Restaurants are short of staff, and waiters spend much of a shift carrying plates. They need a food serving robot that takes several tables' orders from the kitchen at once, finds its own way among guests, and shows menus and offers as it goes. Guests and waiters take dishes off by hand. Staff give it orders while standing beside it.

It works indoors on dry, hard floors with short ramps. Drinks will be spilled on it. It must charge unattended at our existing dock and also from a plug-in charger. A technician must be able to exchange the battery, a drive wheel or a caster on site without taking off the upper body.

The maker assembles service robots by hand at benches. Tooling must pay for itself within three years, and hand trimming of parts is to be avoided.

| Need | Target or limit |
|---|---|
| Payload | 40 kg: four levels, 10 kg each |
| Room on each level | 350 x 300 mm; 170 mm clear between levels |
| Top level | at most 1,100 mm above the floor |
| Aisle | turns round on the spot within 700 mm |
| Height; empty mass | at most 1,450 mm; 70 kg |
| Speed; slope | 1.2 m/s; 5 degrees, loaded |
| Stop after power loss, loaded, from full speed | 0.7 m on the level, 1.4 m downhill |
| Push at its highest point, standing level | 50 N from any side without tipping |
| Contact straight ahead | 20 N cuts the drives |
| Menu picture, upright | at least 230 x 430 mm |
| Running time | 12 h of ordinary service |
| Protection | IP20, and spills kept out of the base |
| Dock | 29.4 V; contacts 112 and 144 mm above the floor |
| Volume; build cost | 1,500 a year; 3,500 euros |

## Design

**Turning in 700 mm**

The aisle fixes the plan before anything else. Two driven wheels on one axle line can turn the robot about the point midway between them, so that point must lie near the middle. I draw a base 484 mm wide that reaches 260 mm ahead of the axle and 265 mm behind it. The rear corners are farthest out. Their centres lie 176 mm out and 199 mm back, 266 mm from the axle's middle. With their 66 mm radius the swept circle is 2 x 332 = 663 mm. An axle 150 mm farther back would leave room for the battery, but the front corners would then sweep nearly 890 mm.

I aim at 57 kg empty. My tally of the pieces comes nearer 61.5 kg, so I size the drives for 102 kg loaded. Up 5 degrees, with 2% rolling resistance and 0.5 m/s², that takes 87 + 20 + 51 = 158 N, or 6.7 N m at each 170 mm wheel. A geared motor needs its own wheel, bearings, encoder and brake. The cost target favours a bought hub motor with all of these inside: 7 N m rated, 15 N m peak, no reducer. It turns at 135 rpm, which is 1.2 m/s. At 2 g a tyre puts about 390 N on its axle, 31 mm from the arm. Less than 50 MPa results in the hollow 16 mm axle, even across its flats.

**Grip, empty and loaded**

Four casters keep a tall body upright, but they also take weight off the driven wheels. Simple springs over those wheels give the same force at any load. Set to 210 N in all, they would ask a grip of 0.75 for the loaded start uphill. Set to 385 N, they would leave the empty robot, at 57 kg, only 174 N on its casters. So each side gets a rocker, with the drive wheel 124 mm ahead of the pivot and a rear caster that touches the floor 96 mm behind it. The tyre takes 96/220, or 44%, of whatever the pivot carries. I estimate 210 N on the tyres empty and 385 N in the loaded uphill start, which then asks a grip of 0.41.

The front casters hang from the frame, so the body stands on them and not on the pivots alone. The arm is milled 6061, one piece for both sides, on a 12 mm pin in two 12 mm bushes. At 2 g, in that start uphill, each pair sees at most 840 N, or 2.9 MPa. A damper with a light spring calms the arm, and rubber stops end its travel.

Each motor's spring-applied brake gives 6.5 N m, together 153 N at the floor. The slope pulls with 87 N. The loaded robot carries 73 J at full speed, so it stops in 73/153 = 0.48 m on the level and 73/66 = 1.1 m downhill. The stop button, the bumper switches and a watchdog lie in series with the relays that feed the drives and hold the brakes open.

**Shelves that guests can reach**

Four corner posts would carry the trays easily, but guests would have to reach between them. I put one column at the front and let three trays reach back from it over a shelf on the base. Three sides stay open. The payload's centre lies 52 mm behind the axle and balances the nose-heavy body.

The column's frame is two 30 x 40 mm tubes of 6063, with 6 mm front and rear walls to take threads. Three loaded trays at 12.5 kg act 222 mm behind the tube's middle. At 2 g that is 82 N m a tube, about 16 MPa. The two beams under the shelf are sawn from the same extrusion. Trays stand 235 mm apart on 3 mm steel brackets, each a wedge that is deep at the column and shallow at its tip.

A bought 21.5 inch panel fills the front of the column. The head above it holds a 10.1 inch touch screen, tilted back 40 degrees. A push on the head goes through a yoke into the neck between the tubes, so its rear shell is only a cover.

**Seeing and touching**

The lidar needs a wide, level view low down. I leave a slot of about 30 mm between base and shelf, open over 235 degrees. Depth cameras and sonars look for much of what it misses.

The bumper is only a last contact switch for creeping speed. Two springs of 0.76 N/mm, pressed in by 8 mm, hold it out with 12 N. The first half millimetre releases the switches, at about 13 N plus friction.

**What is tooled and what is cut**

Three years means 4,500 sets. Plates and brackets change often and need no tool if they are laser-cut and bent. The covers are different. A thermoformed skirt has a cheap tool, but somebody must trim a hatch opening, a window and seven sensor holes in each one. I mould it in ABS, 3 mm thick, with one slide at the front and one at the rear to form them all. Long covers are screwed through slots, which let them shrink and grow by 1.5 mm.

**Wiring, building and servicing**

A bought 25.6 V, 25 Ah pack holds 640 Wh, which allows 53 W over 12 hours. Motor leads loop from the hollow axles to the driver. The trunk cables rise through the support plate to four plugs, then climb the column, power on one side and data on the other.

The chassis is built and wired open, then the skirt comes down over it. The upper frame is lowered on and held by four M8 screws, and its plugs are joined through a window in the deck before the shelf goes on. The head follows, wired on the bench, then the rear cover, trays, battery and hatch.

For service, the pack slides out behind the hatch. The casters unscrew from below. Eight screws free the belly plate, and then each wheel drops out under its axle cap.

**Check against the brief**

- Payload: the structure is sized for 10 kg a level at 2 g; to be tested.
- Room: met. Tray floors are 408 x 380 mm and the shelf's is 418 x 362 mm. The least clear height is 187 mm, under the lowest tray's brackets.
- Top level: met, at 1,005 mm.
- Aisle: met, 663 mm, though only 18 mm is left on each side.
- Height: met, 1,318 mm over the stop button. Mass: 57 kg intended, 61.5 kg tallied; either is inside 70 kg, to be weighed.
- Speed: met, 1.2 m/s. Slope: 6.7 N m against 7 rated, a thin margin; to be tested.
- Stopping: 0.48 m and 1.1 m by calculation, plus the brakes' closing time, on a grip of about 0.5; to be tested.
- Push: with the centre of gravity estimated 147 mm behind the front tipping line, 57 x 9.81 x 0.147/1.318 = 62 N forwards; every side to be tested.
- Contact: about 13 N plus friction; to be tested, above all at the corners. A blow from the side does not trip it. In a turn the rear corners could squeeze a guest unnoticed, so the controller turns the robot back by 5 degrees, 29 mm at those corners, when the motors' current rises above that of a free turn; merely cutting the drives would close the brakes and keep the guest pinned. The threshold has to be tested, empty and loaded.
- Picture: met, 263 x 476 mm visible.
- Orders: the touch screen's middle is 1,219 mm up, for people who stand; since it faces forward, its use from beside the robot has to be tried.
- Running time: missed. With everything at its rating, 109 W, the pack lasts under 6 h, so the controller dims the large screen. The screen is only 18 W of that, so the navigation computer, 20 W, and the two brakes, 7 W each, rest at every stop too. Even off all day, these and the screen would save only 52 W and leave about 57 W, which the pack feeds for 11.2 h. Whether the other units draw enough less than their ratings to reach 53 W has to be measured; if not, the pack and its bay must grow, to 27 Ah for 57 W and to 51 Ah for 109 W, and the added mass eats into the motors' thin margin: at 51 Ah it is about 5.6 kg, which raises the 6.7 N m to 7.1, over the 7 rated, though only for the 2.4 s of a loaded start uphill, which the motors' 15 N m peak covers.
- Protection: IP20, with an upstand, bungs and a collar against spills; to be tested.
- Dock: met, bars at 112 and 144 mm. Plug-in charger: met, by a jack in the hatch, rated 30 V for the 29.4 V.
- Service: met by the layout above.
- Volume suits the processes. Cost: not costed. The hub motors, untooled plates, shared extrusion and common swing arm serve it, but the 3,500 euros and the tooling's payback over 4,500 sets must both be worked out before release.

Some weak spots stay open. The brakes slow the empty robot by 2.5 to 2.7 m/s², and the rear casters go light at about 2.6; it tips only at about 4.1. If it weighs less than 59 kg they would lift, and the arms' pivots must then go lower. Wet ramps are outside its duty. The 63 mm casters keep the base low, but from a standstill a square 10 mm sill asks 1.07 times their load, about 380 N against the motors' 353 N peak, and a grip of about 1. The buyer has yet to say whether any route crosses such a sill; if one does, it needs a ramp, or the robot larger casters, front and rear. One converter in the base may run hot in a warm room. A soft pad, 40 x 40 mm, therefore fills the 8 mm between its place on the power board and the belly plate, and leads its heat down at about 1.7 K a watt. The pad is bought 8 to 9 mm thick, never thinner, or air would stay between. I choose a converter that switches itself off when too hot, before it can start a fire; its temperature has to be tested. If the charger is pulled out in mid-charge, the drives may stay off until a diode has cooled; if that holds up service, one that leaks less when hot must replace it.

To the buyer: 12 h is missed, and the model that follows does not have a larger pack. Before any robot goes among guests, its power must be measured and, if that exceeds 53 W, the larger pack must be in. The turn back from a squeeze and the converter's temperature must have passed their tests by then too.

design.py (build123d, millimetres) builds the pieces and their assembly, and ends with product, the parts list, where each made piece names the folder of its shop programs. Its other words: bodies: what moves as one, the first standing still; joins: how the copies of a body hold; joints: a tree, each at 0 in the pose drawn; holds_by: the pair that keeps a setting, or hand, or load; stops: copies that meet at the end of a range; loops: pins that close a linkage; followers: pushed along until they touch; rolls: how it runs on the floor; springs: their two ends; cables: drawn only; order: each copy with the way it comes from, and how far; show: about six seconds of the product at work; along: threaded on before the wire is fixed; carries: the load of its use; yearly: how many are made in a year; spec: the ratings, loads, sizes and flows of such a product; drives: what moves each axis; tools: tool points with their payload. Part 1 of 5:

FILE: design.py
"""Restaurant serving robot: a two-wheel base, an advertising column, three trays and a tilted head.

The robot faces -y; the origin lies on the floor under the middle of the drive axle.
"""
import functools
import math

from build123d import *


SIDES = (-1, 1)
WALL = 3                                        # large mouldings
SEAM = 0.3                                      # between two covers
CLINCH = {3: (4.2, 6.3, 1.5), 4: (5.4, 7.9, 2)}   # self-clinching nuts: hole, body across, body high
CLEAR = {2: 2.4, 3: 3.4, 4: 4.5, 5: 5.5, 6: 6.6, 8: 9}   # ISO 273 clearance holes


def pairs(*spots):
    """Each (x, ...) with its mirror image across the middle of the robot."""
    return [(side * x, *rest) for x, *rest in spots for side in SIDES]


def mirrored(half):
    """The corners of a symmetric outline from those of its +x half."""
    return half + [(-x, y) for x, y in half[::-1]]


def grid(w, h, x=0, y=0):
    """The four corners of a w by h hole pattern about (x, y)."""
    return [(x + i * w / 2, y + j * h / 2) for j in SIDES for i in SIDES]


def sin(angle):
    return math.sin(math.radians(angle))


def cos(angle):
    return math.cos(math.radians(angle))


def tan(angle):
    return math.tan(math.radians(angle))


# Base skirt. A plan is (half width, front, rear, front corner radius, radius of the bowed front, rear corner radius).
BASE_PLAN = (242, -260, 265, 105, 1150, 66)
SKIRT_Z, CREASE_Z, BROW_Z, BASE_TOP, RISER_TOP = 35, 172, 210, 214, 245.5
CREASE_IN, BROW_IN, RISER_IN = 7, 19, 19.7      # how far the skirt has leant in at those heights
LEDGE_Z, LEDGE_IN, REBATE_IN = 208, 38, 23
GAP_Y = 20                                      # the lidar gap is open ahead of this: 235 degrees of view
JAMB = (8, 7)                                   # the gap's rear wall lies between two jambs so wide, and so far behind them
SENSOR_Z, SONAR_D, SONAR_XS, SONAR_BLEND = 189, 22, (-140, -108, 108, 140), 1
REAR_SONAR_XS, BEACON_X = (-160, 160), 0        # two sonars and the dock receiver look astern
BASE_WINDOW, PANE_T, PANE_LAP = (88, 19), 1.5, 2   # both depth cameras look through dark panes that pass infrared
COVER_SCREWS = [(-180, -180), (0, -180), (180, -180)]
LEDGE_SCREWS = pairs((211, 60), (211, 160), (60, 234))
HATCH_W, HATCH_Z0, HATCH_Z1, HATCH_Y, HATCH_DEEP = 256, 48, 169, 262, 8
HATCH_SCREWS_Z, HATCH_GAP = 130, 2              # the hatch sits on the battery bay; the gap round it takes up 1.5 of scatter against the skirt
HATCH_SCREWS = grid(228, 36, 0, HATCH_SCREWS_Z)  # (x, z)
CONTACT, CONTACT_ZS, CONTACT_PITCH = (100, 14, 5), (112, 144), 70   # charging bars
CONTACT_SLEEVE = 6                              # the bars' screws clamp on brass sleeves, not on the plastic
SWITCH_AT, JACK_AT = (-37, 66), (21, 66)        # (x, z) of main switch and jack

# Bumper: a rubber bar on a steel band, welded to a carrier and two shoes that slide on four guides
BUMPER_Z0, BUMPER_Z1, BUMPER_T, BUMPER_END = 30.5, 52, 7, -50
BUMPER_TRAVEL, BUMPER_GAP = 4, 2.5
TIP_Y, TIP_Z, TIP_SEAM = -62, 41.5, -106
BAND, BAND_END, CARRIER_HALF, SHOE = (3, 16), -57, 100, (22, 32)
TIP_SLEEVE, TIP_SQUEEZE = (4.5, 2), 0.3         # a tip screw seats on a sleeve and ends flush with the band's inside
TIP_X = BASE_PLAN[0] + BUMPER_GAP + BAND[0] + TIP_SLEEVE[1]
CARRIER_T, SEAT_T = 2, 3
FRONT_GUIDES, TIP_GUIDES, GUIDE_D, GUIDE_COLLAR, GUIDE_PLAY = pairs((75, -243)), pairs((230, -71)), 8, 1.5, 0.8
GUIDES = FRONT_GUIDES + TIP_GUIDES
SPRING_X, SPRING_Z, STRIKER_X, FINGER_Y, FINGER_W = 55, 47, 35, -241, 12
SEAT_SCREWS = pairs((SPRING_X, -213), (SPRING_X, -205))
# At rest two set screws hold the switches pressed; the first half millimetre of a bump lets them go, and the stops take the blow.
SWITCH_X, SWITCH_Y, SWITCH_PRESS, STRIKER_Y, STRIKER_L = STRIKER_X - 2.5, -236, 0.7, -224, 10
SWITCH_SCREWS = pairs((SWITCH_X - 4.75, SWITCH_Y), (SWITCH_X + 4.75, SWITCH_Y))
BUMPER_SPRING = dict(wire=0.7, outer=8, coils=7, free=24, fitted=16)   # 0.76 N/mm: the pair holds the bar out with 12 N

# Column and shelf
BODY_PLAN = (222, -240, 245, 100, 1200, 46)
BODY_Z, SHELF_TOP, SHELL_SEAM = 247, 309, -71
EDGE_Y, BACK_Y, BACK_HALF, BACK_FOOT = -190, -143, 150, 190   # rear cover: its wings and its bulge
RAMP_R, LEAN_Z, LEAN_R, LEAN, CREST_R, CREST_Y = 58, 1020, 120, 35, 60, -132
SHOULDER = [(1010, -240, 222), (1030, -239, 222), (1050, -235, 222), (1070, -225, 221), (1090, -208, 221), (1110, -188, 220),
            (1128, -169, 219), (1143, -153, 217), (1153, -142, 214), (1159, -132, 211), (1162, -120, 208)]   # (z, front, half width)
GLASS, GLASS_R, GLASS_T, GLASS_Y, GLASS_LAP, SCREEN_Z, BEVEL = (273, 494), 50, 3, -233, 5, 737, 14
SHELF_RIM, MAT_SINK, MAT_T, MAT_RIB, RIB_PITCH = 12, 5, 1.6, (9, 1.2), 16
SHELF_FRONT = -131
UPSTAND, UPSTAND_Y = (270, 2.4, 8), -148        # behind the foot of the rear cover, it keeps spills on the shelf

# Trays
TRAY_ZS = (519, 754, 989)
TRAY_W, TRAY_FRONT, TRAY_REAR, TRAY_R, TRAY_H = 414, -141, 245, 48, 21
TRAY_WALL, TRAY_FLOOR, TRAY_NOTCH, TRAY_PLATE_T = 2.5, 13.5, 4, 2.5
TRAY_L, TRAY_Y = TRAY_REAR - TRAY_FRONT, (TRAY_REAR + TRAY_FRONT) / 2
TRAY_SCREWS = pairs((134, -105), (134, 80))
BRACKET_T, BRACKET_TIP, BRACKET_ROOT, BRACKET_END, BRACKET_FLANGE = 3, 9, 25, 98, 30

# Head: its own frame has z out of the face and y up the face. The bumper leads its chin by 5, more than the bumper's travel.
HEAD_TILT = 40
HEAD = Location((0, -193, 1219), (90 - HEAD_TILT, 0, 0))
HEAD_HALF, HEAD_ARCS = (150, 119), (450, 800, 64)   # radii of sides, of top and chin, of corners
HEAD_WALL, HEAD_SEAM, HEAD_DEEP, HEAD_FLARE, HEAD_RISE, HEAD_RIM, FACE_T = 2.5, 57, 68, 4, 38, 4.5, 2
HEAD_WEDGE, HEAD_JOIN = 6, 17                   # the back slopes by that angle; depth at which the screws join the halves
HEAD_TIGHTEN = 12                               # the upper corners are that much tighter at the seam
HEAD_BACK = [(HEAD_SEAM + 0.2, -HEAD_FLARE), (62, -3.5), (65, -2), (67, 1.5), (HEAD_DEEP, 6)]   # (depth, inset) round the back edge
HEAD_BAND, HEAD_BAND_ANGLE = 0.5, 16            # above the side lights a raised wedge opens behind the seam
CHIN_SLOT, CHIN_DEEP, PORT, PORT_X = (82, 16, 6), 25, (4, 11), -78   # the slot's width, height and corner radius
CHIN_BEVEL = (3.5, 1.3)                         # wide, deep
CHIN_SEAT, PANE_LEDGE = 2.2, 1.4                # depth of the chin pane's seat, and the wall left under a pane in the head
EAR, EAR_Y = (70, 14), 12                       # side lights
STOP_DEEP, STOP_HOLE = 78, 16.2                 # the stop button stands on top of the head, behind its seam
RELEASE_AT, RELEASE_HOLE = (-60, 112), 16.4     # the brake release lies on the head's back, under the fingers of a hand that pushes the robot
HEAD_SCREWS = grid(236, 168)
HEAD_MOUNTS, HEAD_MOUNT_DEEP = grid(256, 96), 14
NECK_SCREWS, NECK_DEEP, NECK_HOLE = grid(140, 34, 0, -69), 86, (0, -69)
NECK_SLOT, NECK_STAND = (70, 24), 20            # cable slot and standoffs
SKY_X, MIC_XS, TOP_DEEP = 62, (-37.5, -22.5, -7.5, 7.5, 22.5, 37.5), 30   # ceiling camera and microphones
MICS, MIC_PORT, SKY_PANE = (92, 14, 8.5), 2, 18
TOP_LAND, TOP_SINK = 3.4, 13.9                  # under the top of the head: the seats of gasket and pane, and the backs of both modules
GASKET, GASKET_PORT = (86, 10, 3), 4            # closed-cell foam, squeezed by a third, seals each microphone to its own port

# Chassis
FLOOR_Z, FLOOR_T, FLOOR_IN = 33, 4, 4.5
FLOOR_TOP = FLOOR_Z + FLOOR_T
SWITCH_T = 6.4
STRIKER_Z = FLOOR_TOP + SWITCH_T / 2
# The belly plate carries the motor driver, the power board with its fuses and the droop buffers. With it off, each wheel drops out under its cap.
BELLY, BELLY_Y, BELLY_T, BELLY_WINGS, BELLY_HOLE, AXLE_NOTCH = (208, 216), 4, 4, (328, 80), (176, 209), (50, 50)
BELLY_Z, BELLY_SCREWS = FLOOR_Z - BELLY_T, pairs((96, -92), (96, 76), (146, -33), (146, 33))
SUPPORT_T, SUPPORT_IN = 4, 23
SUPPORT_Z = LEDGE_Z - SUPPORT_T
SIDE_POSTS, INNER_POSTS, REAR_POSTS, POST_D = pairs((196, -106), (196, 106)), pairs((104, -116), (84, -207)), pairs((112, 234)), 16
POSTS = SIDE_POSTS + INNER_POSTS + REAR_POSTS
DOWEL, DOWEL_HOLE = (4, 8), 4.1                 # ISO 2338 m6 pins, pressed into reamed holes, and the drilled holes that go over them

# Drive wheels and suspension: the frame stands on the front casters and on two rockers, each with a drive wheel ahead of its pivot and a rear caster behind it,
# so that the tyres take their share of any load and follow ramps and sills. The pivot lies low, or braking would lever the rear casters up. Points are (y, z)
WHEEL_D, WHEEL_W, TRACK, WHEEL_SLOT = 170, 46, 390, (53, 174)
AXLE_Z, AXLE_D, AXLE_FLATS, AXLE_END = WHEEL_D / 2, 16, 14, 124
ARM_X, ARM_W, ARM_R, ARM_TOP, ARM_TAIL, PIVOT, PIVOT_D = 146, 36, 14, 105, 232, (124, 62), 12
CAP_T, CAP_L, CAP_GAP, CAP_SCREWS = 17.5, 46, 0.5, grid(20, 30)   # tightened to 5 N m, the cap holds 65 N m on the flats
BUSH = (14, 12, 20)                             # outside, length, flange
FORK_T, FORK_BASE, FORK_GAP, FORK_YS, FORK_SCREWS = 4, 8, 38.4, (80, 140), pairs((ARM_X, 94), (ARM_X, 126))
FORK_ROOT, FORK_STOCK, FORK_LEAD = 2, 0.6, 1    # above their roots both faces of the cheeks are milled, by that much; lead-in for the arm
FORK_DOWELS = [(-8, 86), (8, 134)]              # (x from the middle of the fork, y): they set the wheel's toe within 0.12 degree
PIN_HEAD, PIN_PLAY, CLIP = (16, 2), 0.6, (11.5, 1.1)   # DIN 471 groove for a 12 mm shaft
EYE_LOW, EYE_HIGH, EYE_W, EYE_D, EYE_SPACER = (-48, 95), (-48, 186), 12, 8, 8
DAMPER_X, DAMPER_L = ARM_X - ARM_W / 2 - EYE_SPACER - EYE_W / 2, EYE_HIGH[1] - EYE_LOW[1]
DAMPER_SEAT, DAMPER_MOUTH, BUMP_RING = 15, 35, 5   # above the lower eye
DAMPER_SPRING = dict(wire=1.6, outer=26, coils=8, free=78, fitted=56)   # 0.57 N/mm: it adds 13 N to the tyre's load
BUMP, DROOP = 5.1, 4.7                          # degrees of the arm: 11 mm up and 10 down at the wheel
HANGER_T, HANGER_W, HANGER_SCREWS = 4, 42, pairs((151, EYE_HIGH[0] - 12), (151, EYE_HIGH[0] + 12))
BUFFERS, BUFFER = pairs((ARM_X, 0)), (20, 23)

# Four sprung casters, which carry the whole body and, through the rockers, spring the tyres too
CASTER_D, CASTER_W, CASTER_H, CASTER_TRAIL, CASTER_HOLE, CASTER_BOLTS = 63, 24, 87, 20, 110, 48
# A caster's wheel hangs on a link that presses a polyurethane spring: 30 N/mm at the wheel. All four are drawn 4 mm in, as under 120 N
LINK_PIVOT, LINK_RANGE = (-20, -50), (-5.7, 12.8)   # (y, z) from the top plate; degrees: 4 mm down and 9 up
CASTER_SPRING, CASTER_SPRING_AT = (20, 24), (-19, -26)   # across and long as drawn; (y, z) of its end on the link
FRONT_CASTER, REAR_CASTER = (146, -191), (170, 200)
CASTERS = pairs(FRONT_CASTER, REAR_CASTER)
CASTER_SWING, CASTER_NOTCH = 3, 84              # a rear caster swings so far each way with its arm; each opening runs out at its corner
FOOT_T, FOOT_SCREWS = 5, pairs((10, REAR_CASTER[1] - 37))   # the plate between a rear caster and its arm
BRIDGE_T, BRIDGE_FEET = 4, pairs((92, -225), (205, -162), (130, -127))   # three standoffs round each front caster
BRIDGE_HALF = [(110, -235), (180, -224), (215, -168), (213, -154), (134, -116), (120, -120), (96, -196), (96, -217)]
# The guard roller under the nose hangs 14 above the floor, 12 when loaded: it clears a 10 mm sill and the foot of a 5 degree ramp, and meets only higher steps.
ROLLER_D, ROLLER_W, ROLLER_AT, ROLLER_T = 32, 16, (0, -231, 30), 3
ROLLER_SCREWS = pairs((19, ROLLER_AT[1] + 20))

# Battery and electrics in the base
BATTERY, BATTERY_Y = (188, 224, 76), 130
BAY_Z, BAY_T, BAY_H, BAY_PLAY, BAY_EAR, STRAP_Y = 87, 2, 70, 1, 18, 170
BAY_WINDOW, BAY_WINDOW_Y = (164, 120), 90       # with the pack out, a hand reaches the fuses and plugs of the power board through it
PAD, PAD_AT = (40, 14, 1.5), pairs((74, 120))   # soft foam, squeezed to the bay's play: one pad under the strap, two at (x, z) behind the pack
SOCKET_X, DATA_X, GRIP = -34, -54, (90, 30, 30)   # the pack's sockets and its hand grip face the hatch
BAY_SCREWS, BAY_POSTS = pairs((110, STRAP_Y)), pairs((110, 92))
DRIVER, DRIVER_Y, DRIVER_FOOT = (150, 97, 31), -48, 4
DRIVER_SCREWS = grid(140, 64, 0, DRIVER_Y)
BOARD_T, BOARD_LIFT, STUD_L = 1.6, 8, 4
HEAT_PAD = (40, 40, BOARD_LIFT)                 # leads the heat of the hottest converter from the power board to the belly plate
POWER_BOARD, POWER_Y, POWER_HOLES = (170, 96), 58, [*grid(160, 86), (0, -43), (0, 43)]
POWER_PLUGS = dict(battery=(-60, -37), driver=(-26, -37), computer=(9, -38), column=(19, -38), stop=(34.25, -38), control=(59.25, -38), dock=(-50, 38), jack=(-67, 38),
                   switch=(-22, 38), left_bumper=(77, 31), right_bumper=(-78, -22), left_brake=(78, 8), right_brake=(78, -6))
CONTROL_BOARD, CONTROL_Y, CONTROL_HOLES = (110, 60), 120, grid(100, 50)
CONTROL_PLUGS = dict(supply=(-20.75, -23), computer=(3, -23), levels=(22, -23), rear=(-36, 23), sonar=(-16, 23), lights=(4, 23), driver=(22, 23), battery=(38, 23))
# Computer and lidar are screwed on from below, and come out through the belly plate's opening.
COMPUTER_Y = -168
COMPUTER, COMPUTER_SCREWS, FAN, FAN_SCREWS = (130, 84, 36), grid(144, 40), (60, 15), grid(50, 50)
COMPUTER_POSTS = [(x, y + COMPUTER_Y) for x, y in COMPUTER_SCREWS]
LIDAR_Y, LIDAR_W, LIDAR_BASE, LIDAR_D, LIDAR_H = -96, 56, 15, 50, 20
LIDAR_SCREWS, LIDAR_LEAD = grid(46, 46, 0, LIDAR_Y), 14
LIDAR_PLATE, LIDAR_MOUNTS = (86, 62, 3), pairs((36, LIDAR_Y + 4))
GUARD, GUARD_Y, GUARD_T = (180, 108), -79, 2    # the dark plate round the lidar
GUARD_SCREWS = pairs((78, -50), (44, -50))
CAMERA, CAMERA_Y, CAMERA_PITCH, CAMERA_FEET = (90, 25, 25), -212, 45, pairs((30, -192))
USB_HOLE, USB_DROP = 14, 2                      # passes the overmould of a USB-C plug, 12 x 6.5; the socket lies that far off the camera's middle
HARNESS_AT, HARNESS_D = pairs((48, 58)), 32     # grommets in the support plate
PLUG, FOOT_PLUG_Y, FOOT_PLUG_XS = (14, 40, 12), 121, dict(stop=54, power=18, levels=-18, network=-54)   # in-line plugs between base and body, on the support plate
DECK_WINDOW, DECK_WINDOW_Y, COLLAR_H = (156, 108, 20), 136, 10   # they are joined from above through this window, whose collar keeps spills out of the base
HATCH_PLUG_Y, HATCH_PLUG_XS = 214, dict(jack=-68, dock=0, switch=68)   # the hatch's plugs hang under the bay and face the opening
LIGHT_BAR, LIGHT_BARS = (160, 10, 4), [(0, -128, 0), (0, 250, 0), (-82, 0, 90), (82, 0, 90)]   # (x, y, turn): two under the bottom plate, two under the belly plate
LEAD_AT, LEAD_D, LEAD_H = -40, 7, 7             # each bar's lead leaves through a moulded sleeve
LIGHT_LEADS = [(x, y + LEAD_AT) if turn else (x + LEAD_AT, y) for x, y, turn in LIGHT_BARS]

# Upper frame
DECK_Z, DECK_T, DECK_IN = 249, 5, 5.5
DECK_TOP = DECK_Z + DECK_T
GROUND_AT = (-16, 48)                           # the chassis is tied to the battery's minus here
FRAME_X, TUBE, TUBE_WALLS = 100, (30, 40), (3, 6)
RISERS, RISER_D, KEY_HOLE, SCREW_WELL = pairs((FRAME_X, 44), (FRAME_X, 205)), 25, 15, 9
FRAME_Y, BEAM_END, UPRIGHT_TOP = -190, 225, 1075
BEAM_TOP = DECK_TOP + TUBE[1]
UPRIGHT_Y = FRAME_Y + TUBE[1] / 2
DECK_SCREWS, SHELF_SCREWS = pairs((FRAME_X, -135), (FRAME_X, -10)), pairs((FRAME_X, -100), (FRAME_X, 165))
GUSSET_T, GUSSET_BOLTS = 3, [(UPRIGHT_Y, 274), (-65, 274), (UPRIGHT_Y, 318), (UPRIGHT_Y, 378)]   # (y, z)
BRACKET_BOLTS = (-18, -56)                      # below the tray
BRACKET_DOWELS = [(UPRIGHT_Y - 10, -11), (UPRIGHT_Y - 10, -61)]   # (y, z below the tray): they hold a bracket level within 0.12 degree
NECK_T, NECK_YS, NECK_BOLTS = 3, (-94, -44), (1022, 1060)
CROSS, CROSS_ZS, SHELL_X = (352, 30, 4), (345, 560, 900, 1005), 165
FLOAT = 1.5                                     # slots let the long mouldings shrink and grow so far each way on the frame
PANEL, PANEL_Y, VESA, CARRIER = (292, 496, 12), -226, 100, (230, 140, 2)
SPEAKER_Z, SPEAKER_X, SPEAKER_PLATE, SPEAKER_PITCH = 424, 42, (230, 84, 3), 53
EYE_ABOVE, EYE_SLOT = 22, (12, 6)               # the level sensors look at the side of a plate, so far above each floor
EYE_ZS = [floor + EYE_ABOVE for floor in (SHELF_TOP - MAT_SINK, *(z + TRAY_FLOOR for z in TRAY_ZS))]
COVER_ZS, COVER_DATUM, SEAM_RIB_ZS = (365, 610, 845, 1066), 610, range(400, 1001, 100)
NECK_PLUG_XS, COVER_PLUG_X = dict(network=-64, video=-46, speakers=0, stop=46, power=64), -6   # in-line plugs on the top and the lowest cross member
SADDLE, SADDLE_ZS = (19, 10, 26), (560, 660, 820)   # wire saddles on the uprights
SHELL_BOSSES = pairs(*((SHELL_X, z) for z in CROSS_ZS))
BACK_SCREWS = pairs(*((FRAME_X, z) for z in COVER_ZS))
CROSS_SCREWS = pairs(*((FRAME_X, z) for z in CROSS_ZS))
PLATE_SCREWS = grid(2 * FRAME_X, 56, 0, SPEAKER_Z) + grid(2 * FRAME_X, 110, 0, SCREEN_Z)
SPEAKER_SCREWS = [at for x, z in pairs((SPEAKER_X, SPEAKER_Z)) for at in grid(SPEAKER_PITCH, SPEAKER_PITCH, x, z)]
EYE_SCREWS, EYE_STAND = pairs(*((13, z) for z in EYE_ZS)), 5
HATCH_STAND, BATTERY_STAND = 14, HATCH_Y - BATTERY_Y - BATTERY[1] / 2 - BAY_PLAY

# Inside the head
FACE_PANEL = (229, 149, 7)                      # 10.1 inch panel
HEAD_PLATE, HEAD_PLATE_T, CHIN_LIP = (270, 148), 2, -86
YOKE_T, YOKE_HALF, YOKE_FOOT, YOKE_TOP, YOKE_SCREWS = 3, 84, NECK_YS, (-74, 44), grid(190, 94, 0, -15)
MAINBOARD, MAINBOARD_HOLES = (146, 102), grid(136, 92)
ANTENNA, ANTENNAS = (15, 70, 1), pairs((76, 5)) + [(-96, 5)]   # inside the back of the head
TOP_SCREWS = (-40, 40, SKY_X - 7, SKY_X + 7)
EAR_X, EAR_STAND, EAR_SCREWS, EAR_BOARD = 147, 3.5, (-40.5, 40.5), (90, 16)


# ---------------------------------------------------------------- outlines and skins

def arc(a, b, centre):
    """The short arc from a to b about centre."""
    a, b, centre = Vector(a), Vector(b), Vector(centre)
    return Edge.make_three_point_arc(a, centre + ((a + b) / 2 - centre).normalized() * (a - centre).length, b)


def plan(sizes, inset=0, z=0, splay=0):
    """An outline with a bowed front and round corners. With splay the sides spread by that angle and end square."""
    half, front, rear, corner, bow, heel = sizes
    bow_at = Vector(0, front + bow, z)
    x = half - corner
    y = bow_at.Y - math.sqrt((bow - corner) ** 2 - x ** 2)
    corner, heel, half, rear = corner - inset, heel - inset, half - inset, rear - inset
    edges, noses, tails = [], [], []
    for side in SIDES:
        at = Vector(side * x, y, z)
        nose = at + (at - bow_at).normalized() * corner
        flank = at + Vector(side * cos(splay), -sin(splay)) * corner
        edges.append(arc(nose, flank, at))
        if splay:
            tail = Vector(flank.X + side * (rear - flank.Y) * tan(splay), rear, z)
            edges.append(Edge.make_line(flank, tail))
        else:
            turn, tail = Vector(side * half, rear - heel, z), Vector(side * (half - heel), rear, z)
            edges += [Edge.make_line(flank, turn), arc(turn, tail, (tail.X, turn.Y, z))]
        noses.append(nose)
        tails.append(tail)
    return Wire([arc(*noses, bow_at), *edges, Edge.make_line(*tails)])


def cushion(inset=0, z=0):
    """The head's outline: four bowed sides and four corners. Its top rises from the face to the seam."""
    (w, h), (side_r, top_r, corner_r) = HEAD_HALF, HEAD_ARCS
    share = min(max(-z - 3, 0) / (HEAD_SEAM - 3), 1)
    rise = HEAD_RISE / 2 * share
    h += rise
    side_at = {i: Vector(i * (w - side_r), 0, z) for i in SIDES}
    top_at = {j: Vector(0, j * (h - top_r), z) for j in SIDES}
    radius, corner_at = {-1: corner_r, 1: corner_r - HEAD_TIGHTEN * share}, {}
    for j, r in radius.items():
        y = h - r
        for _ in range(40):
            x = w - side_r + math.sqrt((side_r - r) ** 2 - y ** 2)
            y = h - top_r + math.sqrt((top_r - r) ** 2 - x ** 2)
        corner_at.update({(i, j): Vector(i * x, j * y, z) for i in SIDES})

    def touch(i, j, centre):
        return corner_at[i, j] + (corner_at[i, j] - centre).normalized() * (radius[j] - inset)

    return Wire([*(arc(touch(i, -1, side_at[i]), touch(i, 1, side_at[i]), side_at[i]) for i in SIDES),
                 *(arc(touch(-1, j, top_at[j]), touch(1, j, top_at[j]), top_at[j]) for j in SIDES),
                 *(arc(touch(i, j, side_at[i]), touch(i, j, top_at[j]), corner_at[i, j]) for i in SIDES for j in SIDES)]).moved(Pos(0, rise, 0))


def oblong(w, h, r, plane=Plane.XY):
    """A rounded rectangle about the plane's origin; r = None gives round ends."""
    with BuildSketch(plane) as shape:
        if r:
            RectangleRounded(w, h, r)
        else:
            SlotOverall(max(w, h), min(w, h), rotation=90 * (h > w))
    return shape.sketch.face().outer_wire()


def ruled(*outlines):
    return Solid.make_loft(outlines, ruled=True)


def block(xs, ys, zs):
    (x0, x1), (y0, y1), (z0, z1) = sorted(xs), sorted(ys), sorted(zs)
    return Solid.make_box(x1 - x0, y1 - y0, z1 - z0, Plane((x0, y0, z0)))


def peg(at, way, length, d, draft=0):
    """A round from at along way, d across at its start and narrowing by draft."""
    plane = Plane(at, z_dir=way)
    return Solid.make_cone(d / 2, d / 2 - length * tan(draft), length, plane) if draft else Solid.make_cylinder(d / 2, length, plane)


def rib(a, b, way, high, thick):
    """A drafted rib whose crest runs from a to b; its root lies high along way."""
    a, b, way = Vector(a), Vector(b), Vector(way)
    crest = Plane((a + b) / 2, x_dir=b - a, z_dir=way)
    grow = 2 * high * tan(0.7)
    return ruled(Wire.make_rect((b - a).length, thick, crest), Wire.make_rect((b - a).length + grow, thick + grow, crest.offset(high)))


def facing(y, x=0, z=0):
    """A plane across the robot at y: x to the right, y up, looking forward."""
    return Plane((x, y, z), x_dir=(1, 0, 0), z_dir=(0, -1, 0))


def skirt_in(z):
    """How far the skirt's outside lies inside its plan at height z."""
    if z <= CREASE_Z:
        return CREASE_IN * (z - SKIRT_Z) / (CREASE_Z - SKIRT_Z)
    return CREASE_IN + (BROW_IN - CREASE_IN) * (z - CREASE_Z) / (BROW_Z - CREASE_Z)


def brow(x):
    """The plane that touches the skirt's sloping front at sensor height, x from the middle."""
    bow = BASE_PLAN[4]
    turn = math.asin(x / (bow - skirt_in(SENSOR_Z)))
    out = Vector(math.sin(turn), -math.cos(turn))
    slope = (BROW_IN - CREASE_IN) / (BROW_Z - CREASE_Z)
    return Plane(Vector(0, BASE_PLAN[1] + bow, SENSOR_Z) + out * (bow - skirt_in(SENSOR_Z)), x_dir=(-out.Y, out.X, 0), z_dir=out + Vector(0, 0, slope))


@functools.cache
def column_skin(inset=0):
    """The column's front and shoulders, carried on well behind its rear edge."""
    _, _, _, corner, bow, heel = BODY_PLAN
    sections = []
    for k, (z, front, half) in enumerate(SHOULDER):
        (z0, f0, _), (z1, f1, _) = SHOULDER[max(k - 1, 0)], SHOULDER[min(k + 1, len(SHOULDER) - 1)]
        lean = math.atan2(f1 - f0, z1 - z0)
        front -= inset * (1 - math.cos(lean))
        sections.append(plan((half - 1, front, front + 200, corner, bow, heel), inset, z - inset * math.sin(lean), splay=1))
    foot = BODY_Z - 20
    trunk = Solid.extrude(Face(sections[0]), (0, 0, foot - SHOULDER[0][0]))
    return trunk.fuse(Solid.make_loft(sections))


@functools.cache
def column_side(inset=0):
    """All that lies ahead of the column's rear edge: up from the shelf in a ramp, and back under the head."""
    y, back = EDGE_Y - inset, CREST_Y - inset
    ramp_at, lean_at = Vector(EDGE_Y + RAMP_R, SHELF_TOP + WALL + RAMP_R - 0.8), Vector(EDGE_Y + LEAN_R, LEAN_Z)
    toe = Vector(BACK_Y, ramp_at.Y - math.sqrt((RAMP_R + inset) ** 2 - (BACK_Y - ramp_at.X) ** 2))
    knee = lean_at + Vector(-cos(LEAN), sin(LEAN)) * (LEAN_R + inset)
    crest = Vector(back, knee.Y + (back - knee.X) / tan(LEAN))
    blend = (CREST_R - inset) * tan(LEAN / 2)
    below, above = crest - Vector(sin(LEAN), cos(LEAN)) * blend, crest + Vector(0, blend)
    corners = [above, (back, 1250), (-320, 1250), (-320, 150), (BACK_Y, 150), toe]
    edges = [arc(toe, (y, ramp_at.Y), ramp_at), Edge.make_line((y, ramp_at.Y), (y, LEAN_Z)), arc((y, LEAN_Z), knee, lean_at),
             Edge.make_line(knee, below), arc(below, above, above - Vector(CREST_R - inset, 0)), *(Edge.make_line(a, b) for a, b in zip(corners, corners[1:]))]
    return Solid.extrude(Plane.YZ.offset(-300) * Face(Wire(edges)), (600, 0, 0))


@functools.cache
def column_back(inset=0):
    """The same with the bulge of the rear cover, which hides the frame."""
    flare = (BACK_FOOT - BACK_HALF) / (BACK_Y - EDGE_Y)
    half = BACK_HALF - inset * (math.hypot(1, flare) - flare)
    with BuildSketch(Plane.XY.offset(150)) as section:
        Polygon((half, BACK_Y - inset), (-half, BACK_Y - inset), (-half - 70 * flare, BACK_Y - inset - 70), (half + 70 * flare, BACK_Y - inset - 70), align=None)
        fillet(section.vertices().group_by(Axis.Y)[-1], 25 - inset)
    return column_side(inset).fuse(Solid.extrude(section.sketch.face(), (0, 0, 1100)))


def screen(grow, y):
    return oblong(GLASS[0] + 2 * grow, GLASS[1] + 2 * grow, GLASS_R + grow, facing(y, z=SCREEN_Z))


def bezel_skin(inset=0, past=0):
    """The head from its face to its seam, with a soft front edge."""
    if inset:
        return ruled(cushion(inset + 0.1, -FACE_T - inset), *(cushion(inset - HEAD_FLARE, -HEAD_SEAM - k) for k in (0, past)))
    return ruled(cushion(2.5, 0), cushion(0.8, -0.8), cushion(0, -3), cushion(-HEAD_FLARE, -HEAD_SEAM))


def wedged(share, deep):
    """The back of the head is deeper at the top than at the chin."""
    hinge = Pos(0, -HEAD_HALF[1], -deep)
    return hinge * Rot(-HEAD_WEDGE * share, 0, 0) * hinge.inverse()


def head_back_skin(inset=0, past=0):
    (seam, flare), (first, lean), *edge = HEAD_BACK
    levels = [(first - 0.2 * inset, lean + inset)]
    levels += [(deep - inset * down, lean + inset * inward) for (deep, lean), down, inward in zip(edge, (0.6, 0.9, 1), (0.8, 0.5, 0.15))]
    return ruled(cushion(flare + inset, -HEAD_SEAM).moved(Pos(0, 0, HEAD_SEAM - seam + past)), *(cushion(lean, -deep).moved(wedged(1, deep)) for deep, lean in levels))


def skirt_room(inset=WALL):
    return ruled(*(plan(BASE_PLAN, skirt_in(z) + inset, z) for z in (SKIRT_Z - 1, CREASE_Z, LEDGE_Z + WALL - inset)))


def tray_outline(inset=0, z=0):
    return oblong(TRAY_W - 2 * inset, TRAY_L - 2 * inset, TRAY_R - inset, Plane((0, TRAY_Y, z)))


def shelf_recess(inset=0, z=0):
    half, _, rear, _, _, heel = BODY_PLAN
    rear -= SHELF_RIM
    return oblong(2 * (half - SHELF_RIM - inset), rear - SHELF_FRONT - 2 * inset, heel - 6 - inset, Plane((0, (rear + SHELF_FRONT) / 2, z)))


def ear_cut(side, grow=0):
    """The opening for a side light, which straddles the seam."""
    start = Plane((side * (HEAD_HALF[0] - 12), EAR_Y, -HEAD_SEAM), x_dir=(0, 1, 0), z_dir=(side, 0, 0))
    return Solid.extrude(Face(oblong(EAR[0] + 2 * grow, EAR[1] + 2 * grow, None, start)), start.z_dir * 30)


def bracket_slot(side, z):
    """The L-shaped slot in the rear cover for a tray bracket."""
    x = FRAME_X + TUBE[0] / 2
    corners = [(x - 1.5, z + 1.5), (x + BRACKET_FLANGE + 1.5, z + 1.5), (x + BRACKET_FLANGE + 1.5, z - BRACKET_T - 1.5), (x + 8, z - BRACKET_T - 1.5),
               (x + BRACKET_T + 1.5, z - 8), (x + BRACKET_T + 1.5, z - BRACKET_ROOT - 2), (x - 1.5, z - BRACKET_ROOT - 2)]
    return Solid.extrude(Face(Wire.make_polygon([(side * a, BACK_Y + 2, b) for a, b in corners])), (0, -8, 0))


def sonar_opening(x):
    """A level hole in the skirt's sloping front, with a blend round its mouth."""
    y, mouth = brow(x).origin.Y, SONAR_D + 6 * SONAR_BLEND
    blend = peg(brow(x).offset(-2 * SONAR_BLEND).origin, brow(x).z_dir, 80, SONAR_D - 3 * SONAR_BLEND, -60)
    return peg((x, y - 70, SENSOR_Z), (0, 1, 0), 85, SONAR_D).fuse(blend & peg((x, y - 70, SENSOR_Z), (0, 1, 0), 85, mouth))


def skirt_openings():
    """What the front slide and the rear slide of the skirt's mould form."""
    w, h = BASE_WINDOW
    start = facing(BASE_PLAN[1] - 60, z=SENSOR_Z)
    reach = (0, 92, 0)
    seat = Solid.extrude(Face(oblong(w + 0.4, h + 0.4, None, start)), reach).split(brow(0).offset(-PANE_T - 0.3))
    window = Solid.extrude(Face(oblong(w - 2 * PANE_LAP, h - 2 * PANE_LAP, None, start)), reach)
    hatch = ruled(*(oblong(HATCH_W + 2 * gap, HATCH_Z1 - HATCH_Z0 + 2 * gap, 8 + gap, facing(BASE_PLAN[2] + y, z=(HATCH_Z0 + HATCH_Z1) / 2)) for gap, y in ((HATCH_GAP + 1, 60), (HATCH_GAP - 0.2, -12))))
    astern = [peg((x, BASE_PLAN[2] + 60, SENSOR_Z), (0, -1, 0), 85, SONAR_D) for x in (*REAR_SONAR_XS, BEACON_X)]
    return [seat.fuse(window), *(sonar_opening(x) for x in SONAR_XS)], [hatch, *astern]


def bezel_tangent(way, deep):
    """The plane that touches the bezel at that depth, in the middle of its chin (-1) or its top (1)."""
    slope = (HEAD_FLARE + HEAD_RISE * (way > 0)) / (HEAD_SEAM - 3)
    return Plane((0, way * (HEAD_HALF[1] + slope * (deep - 3)), -deep), x_dir=(1, 0, 0), z_dir=(0, way, slope))


CHIN_PLANE, TOP_PLANE = bezel_tangent(-1, CHIN_DEEP), bezel_tangent(1, TOP_DEEP)


def bezel_room():
    """The bezel's inside, with flat lands behind both panes and for the microphones' gasket.."""
    w, h, _ = CHIN_SLOT
    with BuildPart() as room:
        add(bezel_skin(HEAD_WALL, 1))
        add(CHIN_PLANE * block((-w / 2 - 9, w / 2 + 9), (-h / 2 - 3, CHIN_DEEP), (-CHIN_SEAT - PANE_LEDGE, 0)), mode=Mode.SUBTRACT)
        add(ruled(*(Wire.make_rect(2 * SKY_X, GASKET[1] + 2 + 4 * rise, TOP_PLANE.offset(rise - TOP_LAND)) for rise in (0, 3))), mode=Mode.SUBTRACT)
        add(TOP_PLANE * peg((SKY_X, 0, -TOP_LAND - PANE_LEDGE), (0, 0, 1), 4, SKY_PANE + 3, -63), mode=Mode.SUBTRACT)
    return room.part


def chin_outline(grow, out):
    """The chin pane's outline, grown, and moved out from its seat along the slide's way."""
    w, h, r = CHIN_SLOT
    return oblong(w + 2 * grow, h + 2 * grow, r + grow, CHIN_PLANE.offset(-CHIN_SEAT)).moved(Pos(0, -out, 0))


def bezel_openings():
    """What the chin slide and the top slide of the bezel's mould form. The seats lie parallel to the flaring walls."""
    (wide, deep), land = CHIN_BEVEL, TOP_PLANE.offset(-TOP_LAND)
    seat = ruled(*(chin_outline(grow, out) for grow, out in ((0.2, 0), (0.2, CHIN_SEAT - deep), (wide, CHIN_SEAT + 0.1), (wide, 60))))
    window = ruled(*(chin_outline(-PANE_LAP, out) for out in (-5, 1)))
    port = Solid.extrude(Face(oblong(*PORT, None, facing(9 - HEAD_HALF[1], PORT_X, -CHIN_DEEP))), (0, -69, 0))
    # The top slide draws aslant, so that the ceiling pane's seat is longer by what its front wall overhangs.
    sky_seat = Solid.extrude(land * Face(oblong(SKY_PANE + 0.4, SKY_PANE + 1.4, None, Plane((SKY_X, -0.5, 0)))), (0, 70, 0))
    sky, *ports = (Solid.extrude(Pos(0, -5, 0) * (land * Face(Wire.make_circle(d / 2, Plane((x, y, 0))))), (0, 75, 0))
                   for x, y, d in [(SKY_X, 0.5, SKY_PANE - 2 * PANE_LAP - 1), *((x, 0, MIC_PORT) for x in MIC_XS)])
    return [seat.fuse(window), port], [sky_seat.fuse(sky), *ports]


def stop_seat():
    """The plane that touches the top of the head's back where the stop button stands."""
    (seam, flare), (deep, lean), *_ = HEAD_BACK
    top = HEAD_HALF[1] + HEAD_RISE
    a, b = Vector(0, top - flare, -seam), (wedged(1, deep) * Pos(0, top - lean, -deep)).position
    return Plane(a + (b - a) * ((STOP_DEEP + a.Z) / (a.Z - b.Z)), x_dir=(1, 0, 0), z_dir=Vector(1, 0, 0).cross(b - a)).offset(HEAD_BAND)


def stop_opening():
    """What the top slide of the head back's mould forms."""
    return peg(stop_seat().origin + Vector(0, 70, 0), (0, -1, 0), 76, STOP_HOLE)


def release_seat():
    """The outside of the head's flat back, where the brake release sits."""
    return Plane(wedged(1, HEAD_DEEP) * Location((*RELEASE_AT, -HEAD_DEEP), (180, 0, 0)))


def neck_window():
    """The opening in the column behind the head."""
    return oblong(164, 50, 8, facing(-260, z=(HEAD * Pos(*NECK_HOLE, -HEAD_DEEP - 11)).position.Z))


# ---------------------------------------------------------------- mouldings

def make_skirt():
    ledge_top = LEDGE_Z + WALL
    outside = ruled(*(plan(BASE_PLAN, lean, z) for z, lean in ((SKIRT_Z, 0), (CREASE_Z, CREASE_IN), (BROW_Z, BROW_IN), (RISER_TOP, RISER_IN))))
    with BuildPart() as skirt:
        add(outside)
        add(skirt_room(), mode=Mode.SUBTRACT)
        # The lidar gap: the front half ends at the top cover, the rear half rises to the shelf.
        with BuildSketch(Plane.YZ):
            Polygon((-300, BASE_TOP), (GAP_Y, BASE_TOP), (GAP_Y + 0.6, RISER_TOP + 1), (-300, RISER_TOP + 1), align=None)
        extrude(amount=300, both=True, mode=Mode.SUBTRACT)
        fillet([e for e in skirt.edges() if abs(e.bounding_box().min.Z - BASE_TOP) < 0.01 and e.bounding_box().size.Z < 0.01 and e.center().Y < GAP_Y - 1], 3)
        # Rebate for the top cover, and the opening inside the ledge
        add(ruled(plan(BASE_PLAN, REBATE_IN, ledge_top), plan(BASE_PLAN, REBATE_IN - 0.7, RISER_TOP + 1)), mode=Mode.SUBTRACT)
        extrude(Face(plan(BASE_PLAN, LEDGE_IN, LEDGE_Z - 1)), WALL + 2, dir=(0, 0, 1), mode=Mode.SUBTRACT)
        add([peg((x, y, LEDGE_Z - 1), (0, 0, 1), WALL + 2, CLEAR[4]) for x, y in LEDGE_SCREWS], mode=Mode.SUBTRACT)
        # The ledge is notched round the heads of the rear posts' screws
        for x, y in REAR_POSTS:
            extrude(Face(oblong(12, 20, None, Plane((x, y - 4, LEDGE_Z - 1)))), WALL + 2, dir=(0, 0, 1), mode=Mode.SUBTRACT)
        front, rear = skirt_openings()
        add(front + rear, mode=Mode.SUBTRACT)
    return skirt.part


def gap_outline(grow, z):
    """The lidar gap in plan: it reaches back between the two jambs."""
    x, y = BASE_PLAN[0] - REBATE_IN - JAMB[0] + grow, GAP_Y + grow
    half = [(300, -300), (300, y), (x, y), (x, y + JAMB[1])]
    return Wire.make_polygon([(*corner, z) for corner in mirrored(half)])


def make_top_cover():
    under = BASE_TOP - WALL
    with BuildPart() as cover:
        add(ruled(plan(BASE_PLAN, REBATE_IN + SEAM, under), plan(BASE_PLAN, REBATE_IN + SEAM + 0.5, RISER_TOP)))
        # A flat lid, whose rear edge turns up as the wall of the lidar gap
        add(ruled(gap_outline(WALL + 0.6, under - 1), gap_outline(WALL, RISER_TOP + 1)), mode=Mode.INTERSECT)
        add(ruled(gap_outline(-1, BASE_TOP), gap_outline(0, BASE_TOP + 1), gap_outline(0.6, RISER_TOP + 1)), mode=Mode.SUBTRACT)
        # Feet and ribs stand on the support plate
        add([peg((x, y, LEDGE_Z), (0, 0, 1), WALL, 11, -5) for x, y in COVER_SCREWS])
        add([peg((x, y, LEDGE_Z), (0, 0, 1), WALL, 7, -5) for x, y in GUARD_SCREWS])
        add([rib((x, -165, LEDGE_Z), (x, 10, LEDGE_Z), (0, 0, 1), WALL, 1.6) for x, in pairs((95,), (165,))])
        add([peg((x, y, LEDGE_Z + 2), (0, 0, 1), 5, 6.4, -2) for x, y in COVER_SCREWS], mode=Mode.SUBTRACT)
        add([peg((x, y, LEDGE_Z), (0, 0, 1), 7, CLEAR[3], -1) for x, y in COVER_SCREWS + GUARD_SCREWS], mode=Mode.SUBTRACT)
        extrude(Face(oblong(LIDAR_W + 6, LIDAR_W + 6, 6, Plane((0, LIDAR_Y, under)))), WALL, dir=(0, 0, 1), mode=Mode.SUBTRACT)
    return cover.part


def make_hatch():
    """Rear service hatch with the charging bars, main switch and jack."""
    middle, h = (HATCH_Z0 + HATCH_Z1) / 2, HATCH_Z1 - HATCH_Z0

    def rim(inset, z):
        return oblong(HATCH_W - 2 * inset, h - 2 * inset, 8 - inset, Plane((0, middle, z)))

    with BuildPart() as hatch:
        add(ruled(rim(0.3, 0), rim(0, -HATCH_DEEP)))
        add(ruled(rim(2.6, -2.5), rim(2.3, -HATCH_DEEP)), mode=Mode.SUBTRACT)
        add([peg((x, z, -HATCH_STAND), (0, 0, 1), HATCH_STAND - 2, 8.4, -1) for x, z in HATCH_SCREWS])
        # Four ribs press on the battery's foam pads and keep it home.
        add([rib((x, 100, -BATTERY_STAND), (x, 156, -BATTERY_STAND), (0, 0, 1), BATTERY_STAND - 2, 1.6) for x, in pairs((66,), (82,))])
        add([peg((x, z, 0), (0, 0, -1), HATCH_STAND, CLEAR[4], -0.7) for x, z in HATCH_SCREWS], mode=Mode.SUBTRACT)
        with BuildSketch():
            with Locations(*((side * CONTACT_PITCH / 2, z) for side in SIDES for z in CONTACT_ZS)):
                Circle(CONTACT_SLEEVE / 2 + 0.15)
            with Locations(SWITCH_AT):
                Circle(23 / 2)
            with Locations(JACK_AT):
                Circle(12.2 / 2)
            with Locations(*pairs(*((x, 72) for x in range(61, 116, 9)))):
                SlotOverall(28, 3.5, rotation=90)
        extrude(amount=-3, mode=Mode.SUBTRACT)
    return hatch.part


def shell_reach():
    """All that the column's shell may fill: behind the ramp two wings run on under the shelf as far as the side seams."""
    top = SHELF_TOP - WALL - SEAM
    wings = Wire.make_polygon([(-300, BACK_Y - 1, BODY_Z - 5), (-300, SHELL_SEAM, BODY_Z - 5), (-300, SHELL_SEAM, top - 0.8), (-300, BACK_Y - 1, top)])
    return column_side(WALL + 0.1).fuse(Solid.extrude(Face(wings), (600, 0, 0))).split(Plane((0, BODY_PLAN[1], BODY_Z - 1), z_dir=(0, -tan(0.6), 1)))


def make_column_shell():
    glass_back = GLASS_Y + GLASS_T
    with BuildPart() as room:
        add(column_skin(WALL))
        add(ruled(screen(4, glass_back + WALL), screen(4.5, GLASS_Y + 2.5), screen(BEVEL + 6, GLASS_Y - 6)), mode=Mode.SUBTRACT)
        # Screw bosses
        add([peg((x, FRAME_Y - CROSS[2], z), (0, -1, 0), 45, 7.6, -0.7) for x, z in SHELL_BOSSES], mode=Mode.SUBTRACT)
    with BuildPart() as shell:
        add(column_skin())
        add(shell_reach(), mode=Mode.INTERSECT)
        add(room.part, mode=Mode.SUBTRACT)
        # Bevelled recess, ledge and window of the advertising screen
        add(ruled(screen(0.8, glass_back), screen(1, GLASS_Y), screen(BEVEL + 1, GLASS_Y - 8)), mode=Mode.SUBTRACT)
        extrude(Face(screen(-GLASS_LAP, glass_back - 1)), WALL + 2, dir=(0, 1, 0), mode=Mode.SUBTRACT)
        extrude(Face(neck_window()), 130, dir=(0, 1, 0), mode=Mode.SUBTRACT)
        add([peg((x, FRAME_Y - CROSS[2], z), (0, -1, 0), 25, 2.9, 0.55) for x, z in SHELL_BOSSES], mode=Mode.SUBTRACT)
    return shell.part


def screw_slot(x, z, d, y0, y1, draft):
    """An upright slot or its boss, d wide at y0 and widening toward y1. The pair at the datum is round."""
    if z == COVER_DATUM:
        return peg((x, y0, z), (0, y1 - y0, 0), abs(y1 - y0), d, -draft)
    return ruled(*(oblong(wide, wide + 2 * FLOAT, None, facing(y, x, z)) for y, wide in ((y0, d), (y1, d + 2 * abs(y1 - y0) * tan(draft)))))


def make_rear_cover():
    inside = BACK_Y - WALL
    with BuildPart() as cover:
        add(column_back())
        add(column_back(WALL), mode=Mode.SUBTRACT)
        add(column_skin(), mode=Mode.INTERSECT)
        add(block((-300, 300), (-300, 0), (0, SHELF_TOP + 0.2)), mode=Mode.SUBTRACT)
        # Ribs that line the shell's edges up with it, screw bosses and their slots, sensor eyes and speaker grilles
        add([rib((side * (BACK_FOOT + 1), EDGE_Y - WALL - 4, z), (side * (BACK_FOOT + 12), EDGE_Y - WALL - 4, z), (0, 1, 0), 4.5, 1.6) & column_skin(WALL + 0.2) for side in SIDES for z in SEAM_RIB_ZS])
        add([screw_slot(x, z, 8.4, FRAME_Y + TUBE[1], inside + 1, 2) for x, z in BACK_SCREWS])
        add([peg((x, inside - EYE_STAND, z), (0, 1, 0), EYE_STAND + 1, 4.6, -1) for x, z in EYE_SCREWS])
        add([peg((x, inside - EYE_STAND, z), (0, 1, 0), EYE_STAND + 0.5, 1.8, 0.6) for x, z in EYE_SCREWS], mode=Mode.SUBTRACT)
        add([screw_slot(x, z, CLEAR[4], BACK_Y, BACK_Y - 8, 0.7) for x, z in BACK_SCREWS], mode=Mode.SUBTRACT)
        add([bracket_slot(side, z) for side in SIDES for z in TRAY_ZS], mode=Mode.SUBTRACT)
        with BuildSketch(facing(BACK_Y)):
            with Locations(*((0, z) for z in EYE_ZS)):
                SlotOverall(*EYE_SLOT)
            with Locations(*pairs((SPEAKER_X, SPEAKER_Z))):
                with GridLocations(0, 7, 1, 7):
                    SlotOverall(52, 3.5)
        extrude(amount=WALL, mode=Mode.SUBTRACT)
    return cover.part

def make_shelf():
    floor, under = SHELF_TOP - MAT_SINK, SHELF_TOP - WALL
    with BuildPart() as room:
        add(ruled(plan(BODY_PLAN, WALL - 0.4, BODY_Z - 1), plan(BODY_PLAN, WALL + 0.3, under)))
        add(ruled(shelf_recess(-2, floor - WALL), shelf_recess(-WALL, SHELF_TOP)), mode=Mode.SUBTRACT)
        # Screw wells and ribs stand on the beams
        add([peg((x, y, BEAM_TOP), (0, 0, 1), 8, 19, -3) for x, y in RISERS], mode=Mode.SUBTRACT)
        add([peg((x, y, BEAM_TOP), (0, 0, 1), 8, 14, -3) for x, y in SHELF_SCREWS], mode=Mode.SUBTRACT)
        add([rib((-200, y, BEAM_TOP), (200, y, BEAM_TOP), (0, 0, 1), 8, 1.6) for y in (-70, -10, 75, 135)], mode=Mode.SUBTRACT)
    with BuildPart() as shelf:
        add(ruled(plan(BODY_PLAN, -0.4, BODY_Z), plan(BODY_PLAN, 0.3, SHELF_TOP - 2), plan(BODY_PLAN, 0.9, SHELF_TOP - 0.6), plan(BODY_PLAN, 2.3, SHELF_TOP)))
        add(room.part, mode=Mode.SUBTRACT)
        add(ruled(shelf_recess(1, floor), shelf_recess(-0.2, SHELF_TOP + 1)), mode=Mode.SUBTRACT)
        # The side walls end at the seams; the top runs on over the column's wings.
        add(block((-300, 300), (-300, BACK_Y + SEAM), (0, 400)), mode=Mode.SUBTRACT)
        # A tongue runs under the rear cover and turns up behind it
        long, thick, high = UPSTAND
        add(ruled(*(Wire.make_rect(long + 2 * grow, 2 * (BACK_Y - UPSTAND_Y) + thick + 2 * grow, Plane((0, BACK_Y, z))) for z, grow in ((under, 0.3), (SHELF_TOP, 0.2)))))
        add(rib((-long / 2, UPSTAND_Y, SHELF_TOP + high), (long / 2, UPSTAND_Y, SHELF_TOP + high), (0, 0, -1), high, thick))
        for side in SIDES:
            with BuildSketch(Plane.YZ.offset(side * (BODY_PLAN[0] - 8))):
                Polygon((-300, BODY_Z - 1), (SHELL_SEAM + 0.9, BODY_Z - 1), (SHELL_SEAM + SEAM, under), (-300, under), align=None)
            extrude(amount=side * 20, mode=Mode.SUBTRACT)
        add([peg((x, y, BEAM_TOP + 2.5), (0, 0, 1), 9, SCREW_WELL, -3) for x, y in SHELF_SCREWS], mode=Mode.SUBTRACT)
        add([peg((x, y, BEAM_TOP), (0, 0, 1), 3, CLEAR[4]) for x, y in SHELF_SCREWS], mode=Mode.SUBTRACT)
        add([peg((x, y, BEAM_TOP), (0, 0, 1), 11, KEY_HOLE, -3) for x, y in RISERS], mode=Mode.SUBTRACT)
    return shelf.part


def ribbed_mat(outline, width, y0, y1):
    """A silicone mat with low, softly sloped ribs that run fore and aft."""
    w, h = MAT_RIB
    with BuildPart() as mat:
        extrude(Face(outline), MAT_T, dir=(0, 0, 1))
        count = int((width - 24) // RIB_PITCH) + 1
        for k in range(count):
            x = (k - (count - 1) / 2) * RIB_PITCH
            short = 12 + max(0, abs(x) - width / 2 + 36) * 0.7
            with BuildSketch(Plane((x, (y0 + y1) / 2, MAT_T))):
                SlotOverall(y1 - y0 - 2 * short, w, rotation=90)
        extrude(amount=h, taper=68)
    return mat.part


def make_shelf_mat():
    return ribbed_mat(shelf_recess(2), 2 * (BODY_PLAN[0] - SHELF_RIM - 2), SHELF_FRONT, BODY_PLAN[2] - SHELF_RIM)


def make_tray_mat():
    return ribbed_mat(tray_outline(TRAY_WALL + 1.2), TRAY_W - 8, TRAY_FRONT + 2, TRAY_REAR - 2)


def make_tray():
    under = TRAY_FLOOR - TRAY_WALL
    with BuildPart() as tray:
        add(ruled(tray_outline(0, 0), tray_outline(0.4, TRAY_H)))
        add(ruled(tray_outline(TRAY_WALL + 0.4, TRAY_FLOOR), tray_outline(TRAY_WALL, TRAY_H)), mode=Mode.SUBTRACT)
        add(ruled(tray_outline(TRAY_WALL - 0.2, 0), tray_outline(TRAY_WALL + 0.2, under)), mode=Mode.SUBTRACT)
        # The rim is lower at the four corners, so that spills can be wiped out.
        for x, y0, y1 in pairs((TRAY_W / 2 - 15, TRAY_REAR - TRAY_R, TRAY_REAR + 5), (TRAY_W / 2 - 15, TRAY_FRONT - 5, TRAY_FRONT + TRAY_R)):
            add(rib((x, y0, TRAY_H - TRAY_NOTCH), (x, y1, TRAY_H - TRAY_NOTCH), (0, 0, 1), 6, 72), mode=Mode.SUBTRACT)
        # Ribs and insert bosses stand on the aluminium plate
        add([rib((x, TRAY_FRONT + 14, TRAY_PLATE_T), (x, TRAY_REAR - 14, TRAY_PLATE_T), (0, 0, 1), under - TRAY_PLATE_T, 1.3) for x in range(-160, 161, 64)])
        add([peg((x, y, TRAY_PLATE_T), (0, 0, 1), under - TRAY_PLATE_T, 11, -1) for x, y in TRAY_SCREWS])
        add([peg((x, y, TRAY_PLATE_T), (0, 0, 1), 9, 6) for x, y in TRAY_SCREWS], mode=Mode.SUBTRACT)
    return tray.part


def make_bezel():
    room = bezel_room()
    with BuildPart() as bezel:
        add(bezel_skin())
        add(room, mode=Mode.SUBTRACT)
        extrude(Face(cushion(HEAD_RIM - 0.4, -FACE_T)), FACE_T, dir=(0, 0, 1), mode=Mode.SUBTRACT)
        with BuildSketch():
            RectangleRounded(FACE_PANEL[0] + 2, FACE_PANEL[1] + 2, 1)
        extrude(amount=-FACE_T - HEAD_WALL, mode=Mode.SUBTRACT)
        # Bosses for the rear shell and the carrier
        for spots, deep in ((HEAD_SCREWS, HEAD_JOIN), (HEAD_MOUNTS, HEAD_MOUNT_DEEP)):
            add([peg((x, y, -deep), (0, 0, 1), deep - FACE_T - 1, 6.2, -0.7) for x, y in spots])
            add([peg((x, y, -deep), (0, 0, 1), deep - FACE_T - HEAD_WALL, 2.4, 0.55) for x, y in spots], mode=Mode.SUBTRACT)
        chin, top = bezel_openings()
        add([*chin, *top, *(ear_cut(side) for side in SIDES)], mode=Mode.SUBTRACT)
    return bezel.part


def make_head_back():
    with BuildPart() as room:
        add(head_back_skin(HEAD_WALL, 1))
        add([peg((x, y, -HEAD_JOIN), (0, 0, -1), 80, 10.4, -1) for x, y in HEAD_SCREWS], mode=Mode.SUBTRACT)
    with BuildPart() as back:
        add(head_back_skin())
        add(head_back_skin(-HEAD_BAND).split(Plane((0, EAR_Y + EAR[0] / 2, -HEAD_SEAM), z_dir=(0, sin(HEAD_BAND_ANGLE), cos(HEAD_BAND_ANGLE)))))
        # Screw wells, holes for both buttons and the neck's standoffs, the cable slot and vents
        add([peg((x, y, -HEAD_JOIN), (0, 0, -1), HEAD_SEAM - HEAD_JOIN + 3, 10.4, -1) for x, y in HEAD_SCREWS])
        add(room.part, mode=Mode.SUBTRACT)
        add([stop_opening(), *(ear_cut(side) for side in SIDES)], mode=Mode.SUBTRACT)
        add([peg((x, y, -HEAD_JOIN - HEAD_WALL), (0, 0, -1), 80, 6.6, -1) for x, y in HEAD_SCREWS], mode=Mode.SUBTRACT)
        add([peg((x, y, -HEAD_JOIN), (0, 0, -1), 3, CLEAR[3]) for x, y in HEAD_SCREWS], mode=Mode.SUBTRACT)
        with BuildSketch(Plane.XY.offset(-HEAD_DEEP + HEAD_WALL)):
            with Locations(NECK_HOLE):
                SlotOverall(*NECK_SLOT)
            with Locations(*NECK_SCREWS):
                Circle(11 / 2)
            with Locations(tuple(release_seat().offset(-HEAD_WALL / 2).origin)[:2]):
                Circle(RELEASE_HOLE / 2)
            with Locations((0, 65)):
                with GridLocations(8, 0, 15, 1):
                    SlotOverall(36, 3, rotation=90)
        extrude(amount=-30, mode=Mode.SUBTRACT)
    return back.part


def make_ear_lens():
    """Side light: a hollow plug on a flat flange. Its x runs up the head, its z outward from the flange."""
    high, radius = HEAD_HALF[0] + HEAD_FLARE + 0.3 - EAR_X, HEAD_ARCS[0]

    def crown(top):
        return peg((HEAD_RISE / 2 - EAR_Y, -20, top - radius), (0, 1, 0), 40, 2 * radius)

    with BuildPart() as lens:
        add(ruled(oblong(EAR[0] - 0.1, EAR[1] - 0.1, None), oblong(EAR[0] - 0.3, EAR[1] - 0.3, None, Plane.XY.offset(high + 1))))
        add(crown(high), mode=Mode.INTERSECT)
        with BuildSketch():
            RectangleRounded(EAR[0] + 20, EAR[1] + 2, 3)
        extrude(amount=-2)
        add(ruled(oblong(EAR[0] - 3.8, EAR[1] - 3.8, None, Plane.XY.offset(-2)), oblong(EAR[0] - 4.2, EAR[1] - 4.2, None, Plane.XY.offset(high))) & crown(high - 2), mode=Mode.SUBTRACT)
        # Bosses for the light board
        add([peg((x, 0, -2 - EAR_STAND), (0, 0, 1), EAR_STAND, 4.6, -1) for x in EAR_SCREWS])
        add([peg((x, 0, -2 - EAR_STAND), (0, 0, 1), EAR_STAND + 2, 1.8, 0.6) for x in EAR_SCREWS], mode=Mode.SUBTRACT)
    return lens.part


def bumper_plan(out, z=0):
    """The skirt's plan, grown by out and moved forward by the bumper's travel."""
    return plan(BASE_PLAN, -out, z).moved(Pos(0, -BUMPER_TRAVEL, 0))


def bumper_strip(inner, outer, high, end, half=300):
    """What lies between two outlines of the bumper, from its underside up, ahead of end and within half of the middle."""
    with BuildPart() as strip:
        with BuildSketch(Plane.XY.offset(BUMPER_Z0)):
            add(Face(bumper_plan(outer)))
            add(Face(bumper_plan(inner)), mode=Mode.SUBTRACT)
            with Locations((0, end)):
                Rectangle(2 * half, 300, align=(Align.CENTER, Align.MAX), mode=Mode.INTERSECT)
        extrude(amount=high)
    return strip.part


def make_bumper():
    """A half-round rubber bar, glued over the band and screwed at its tips."""
    middle, half = (BUMPER_Z0 + BUMPER_Z1) / 2, (BUMPER_Z1 - BUMPER_Z0) / 2
    outer = BUMPER_GAP + BUMPER_T
    with BuildPart() as bumper:
        loft([Face(bumper_plan(outer - 3 * (1 - cos(a)), middle + half * sin(a))) for a in (-90, -45, 0, 45, 90)])
        extrude(Face(bumper_plan(BUMPER_GAP, BUMPER_Z0)), 2 * half, dir=(0, 0, 1), mode=Mode.SUBTRACT)
        with BuildSketch(Plane.YZ):
            with Locations((BUMPER_END - 150, middle)):
                SlotOverall(300, 2 * half + 0.6)
        extrude(amount=300, both=True, mode=Mode.INTERSECT)
        add(bumper_strip(0, BUMPER_GAP + BAND[0] + 0.05, BAND[1] + 0.2, BAND_END + 0.3), mode=Mode.SUBTRACT)
        # A fine seam marks off each tip.
        add([block((side * (BASE_PLAN[0] + outer - 0.6), side * 300), (TIP_SEAM - 0.5, TIP_SEAM + 0.5), (BUMPER_Z0, BUMPER_Z1)) for side in SIDES], mode=Mode.SUBTRACT)
        for side in SIDES:
            floor = (side * (TIP_X + TIP_SQUEEZE), TIP_Y, TIP_Z)
            add([peg(floor, (side, 0, 0), 5, 6.4), peg(floor, (-side, 0, 0), 5, TIP_SLEEVE[0])], mode=Mode.SUBTRACT)
    return bumper.part
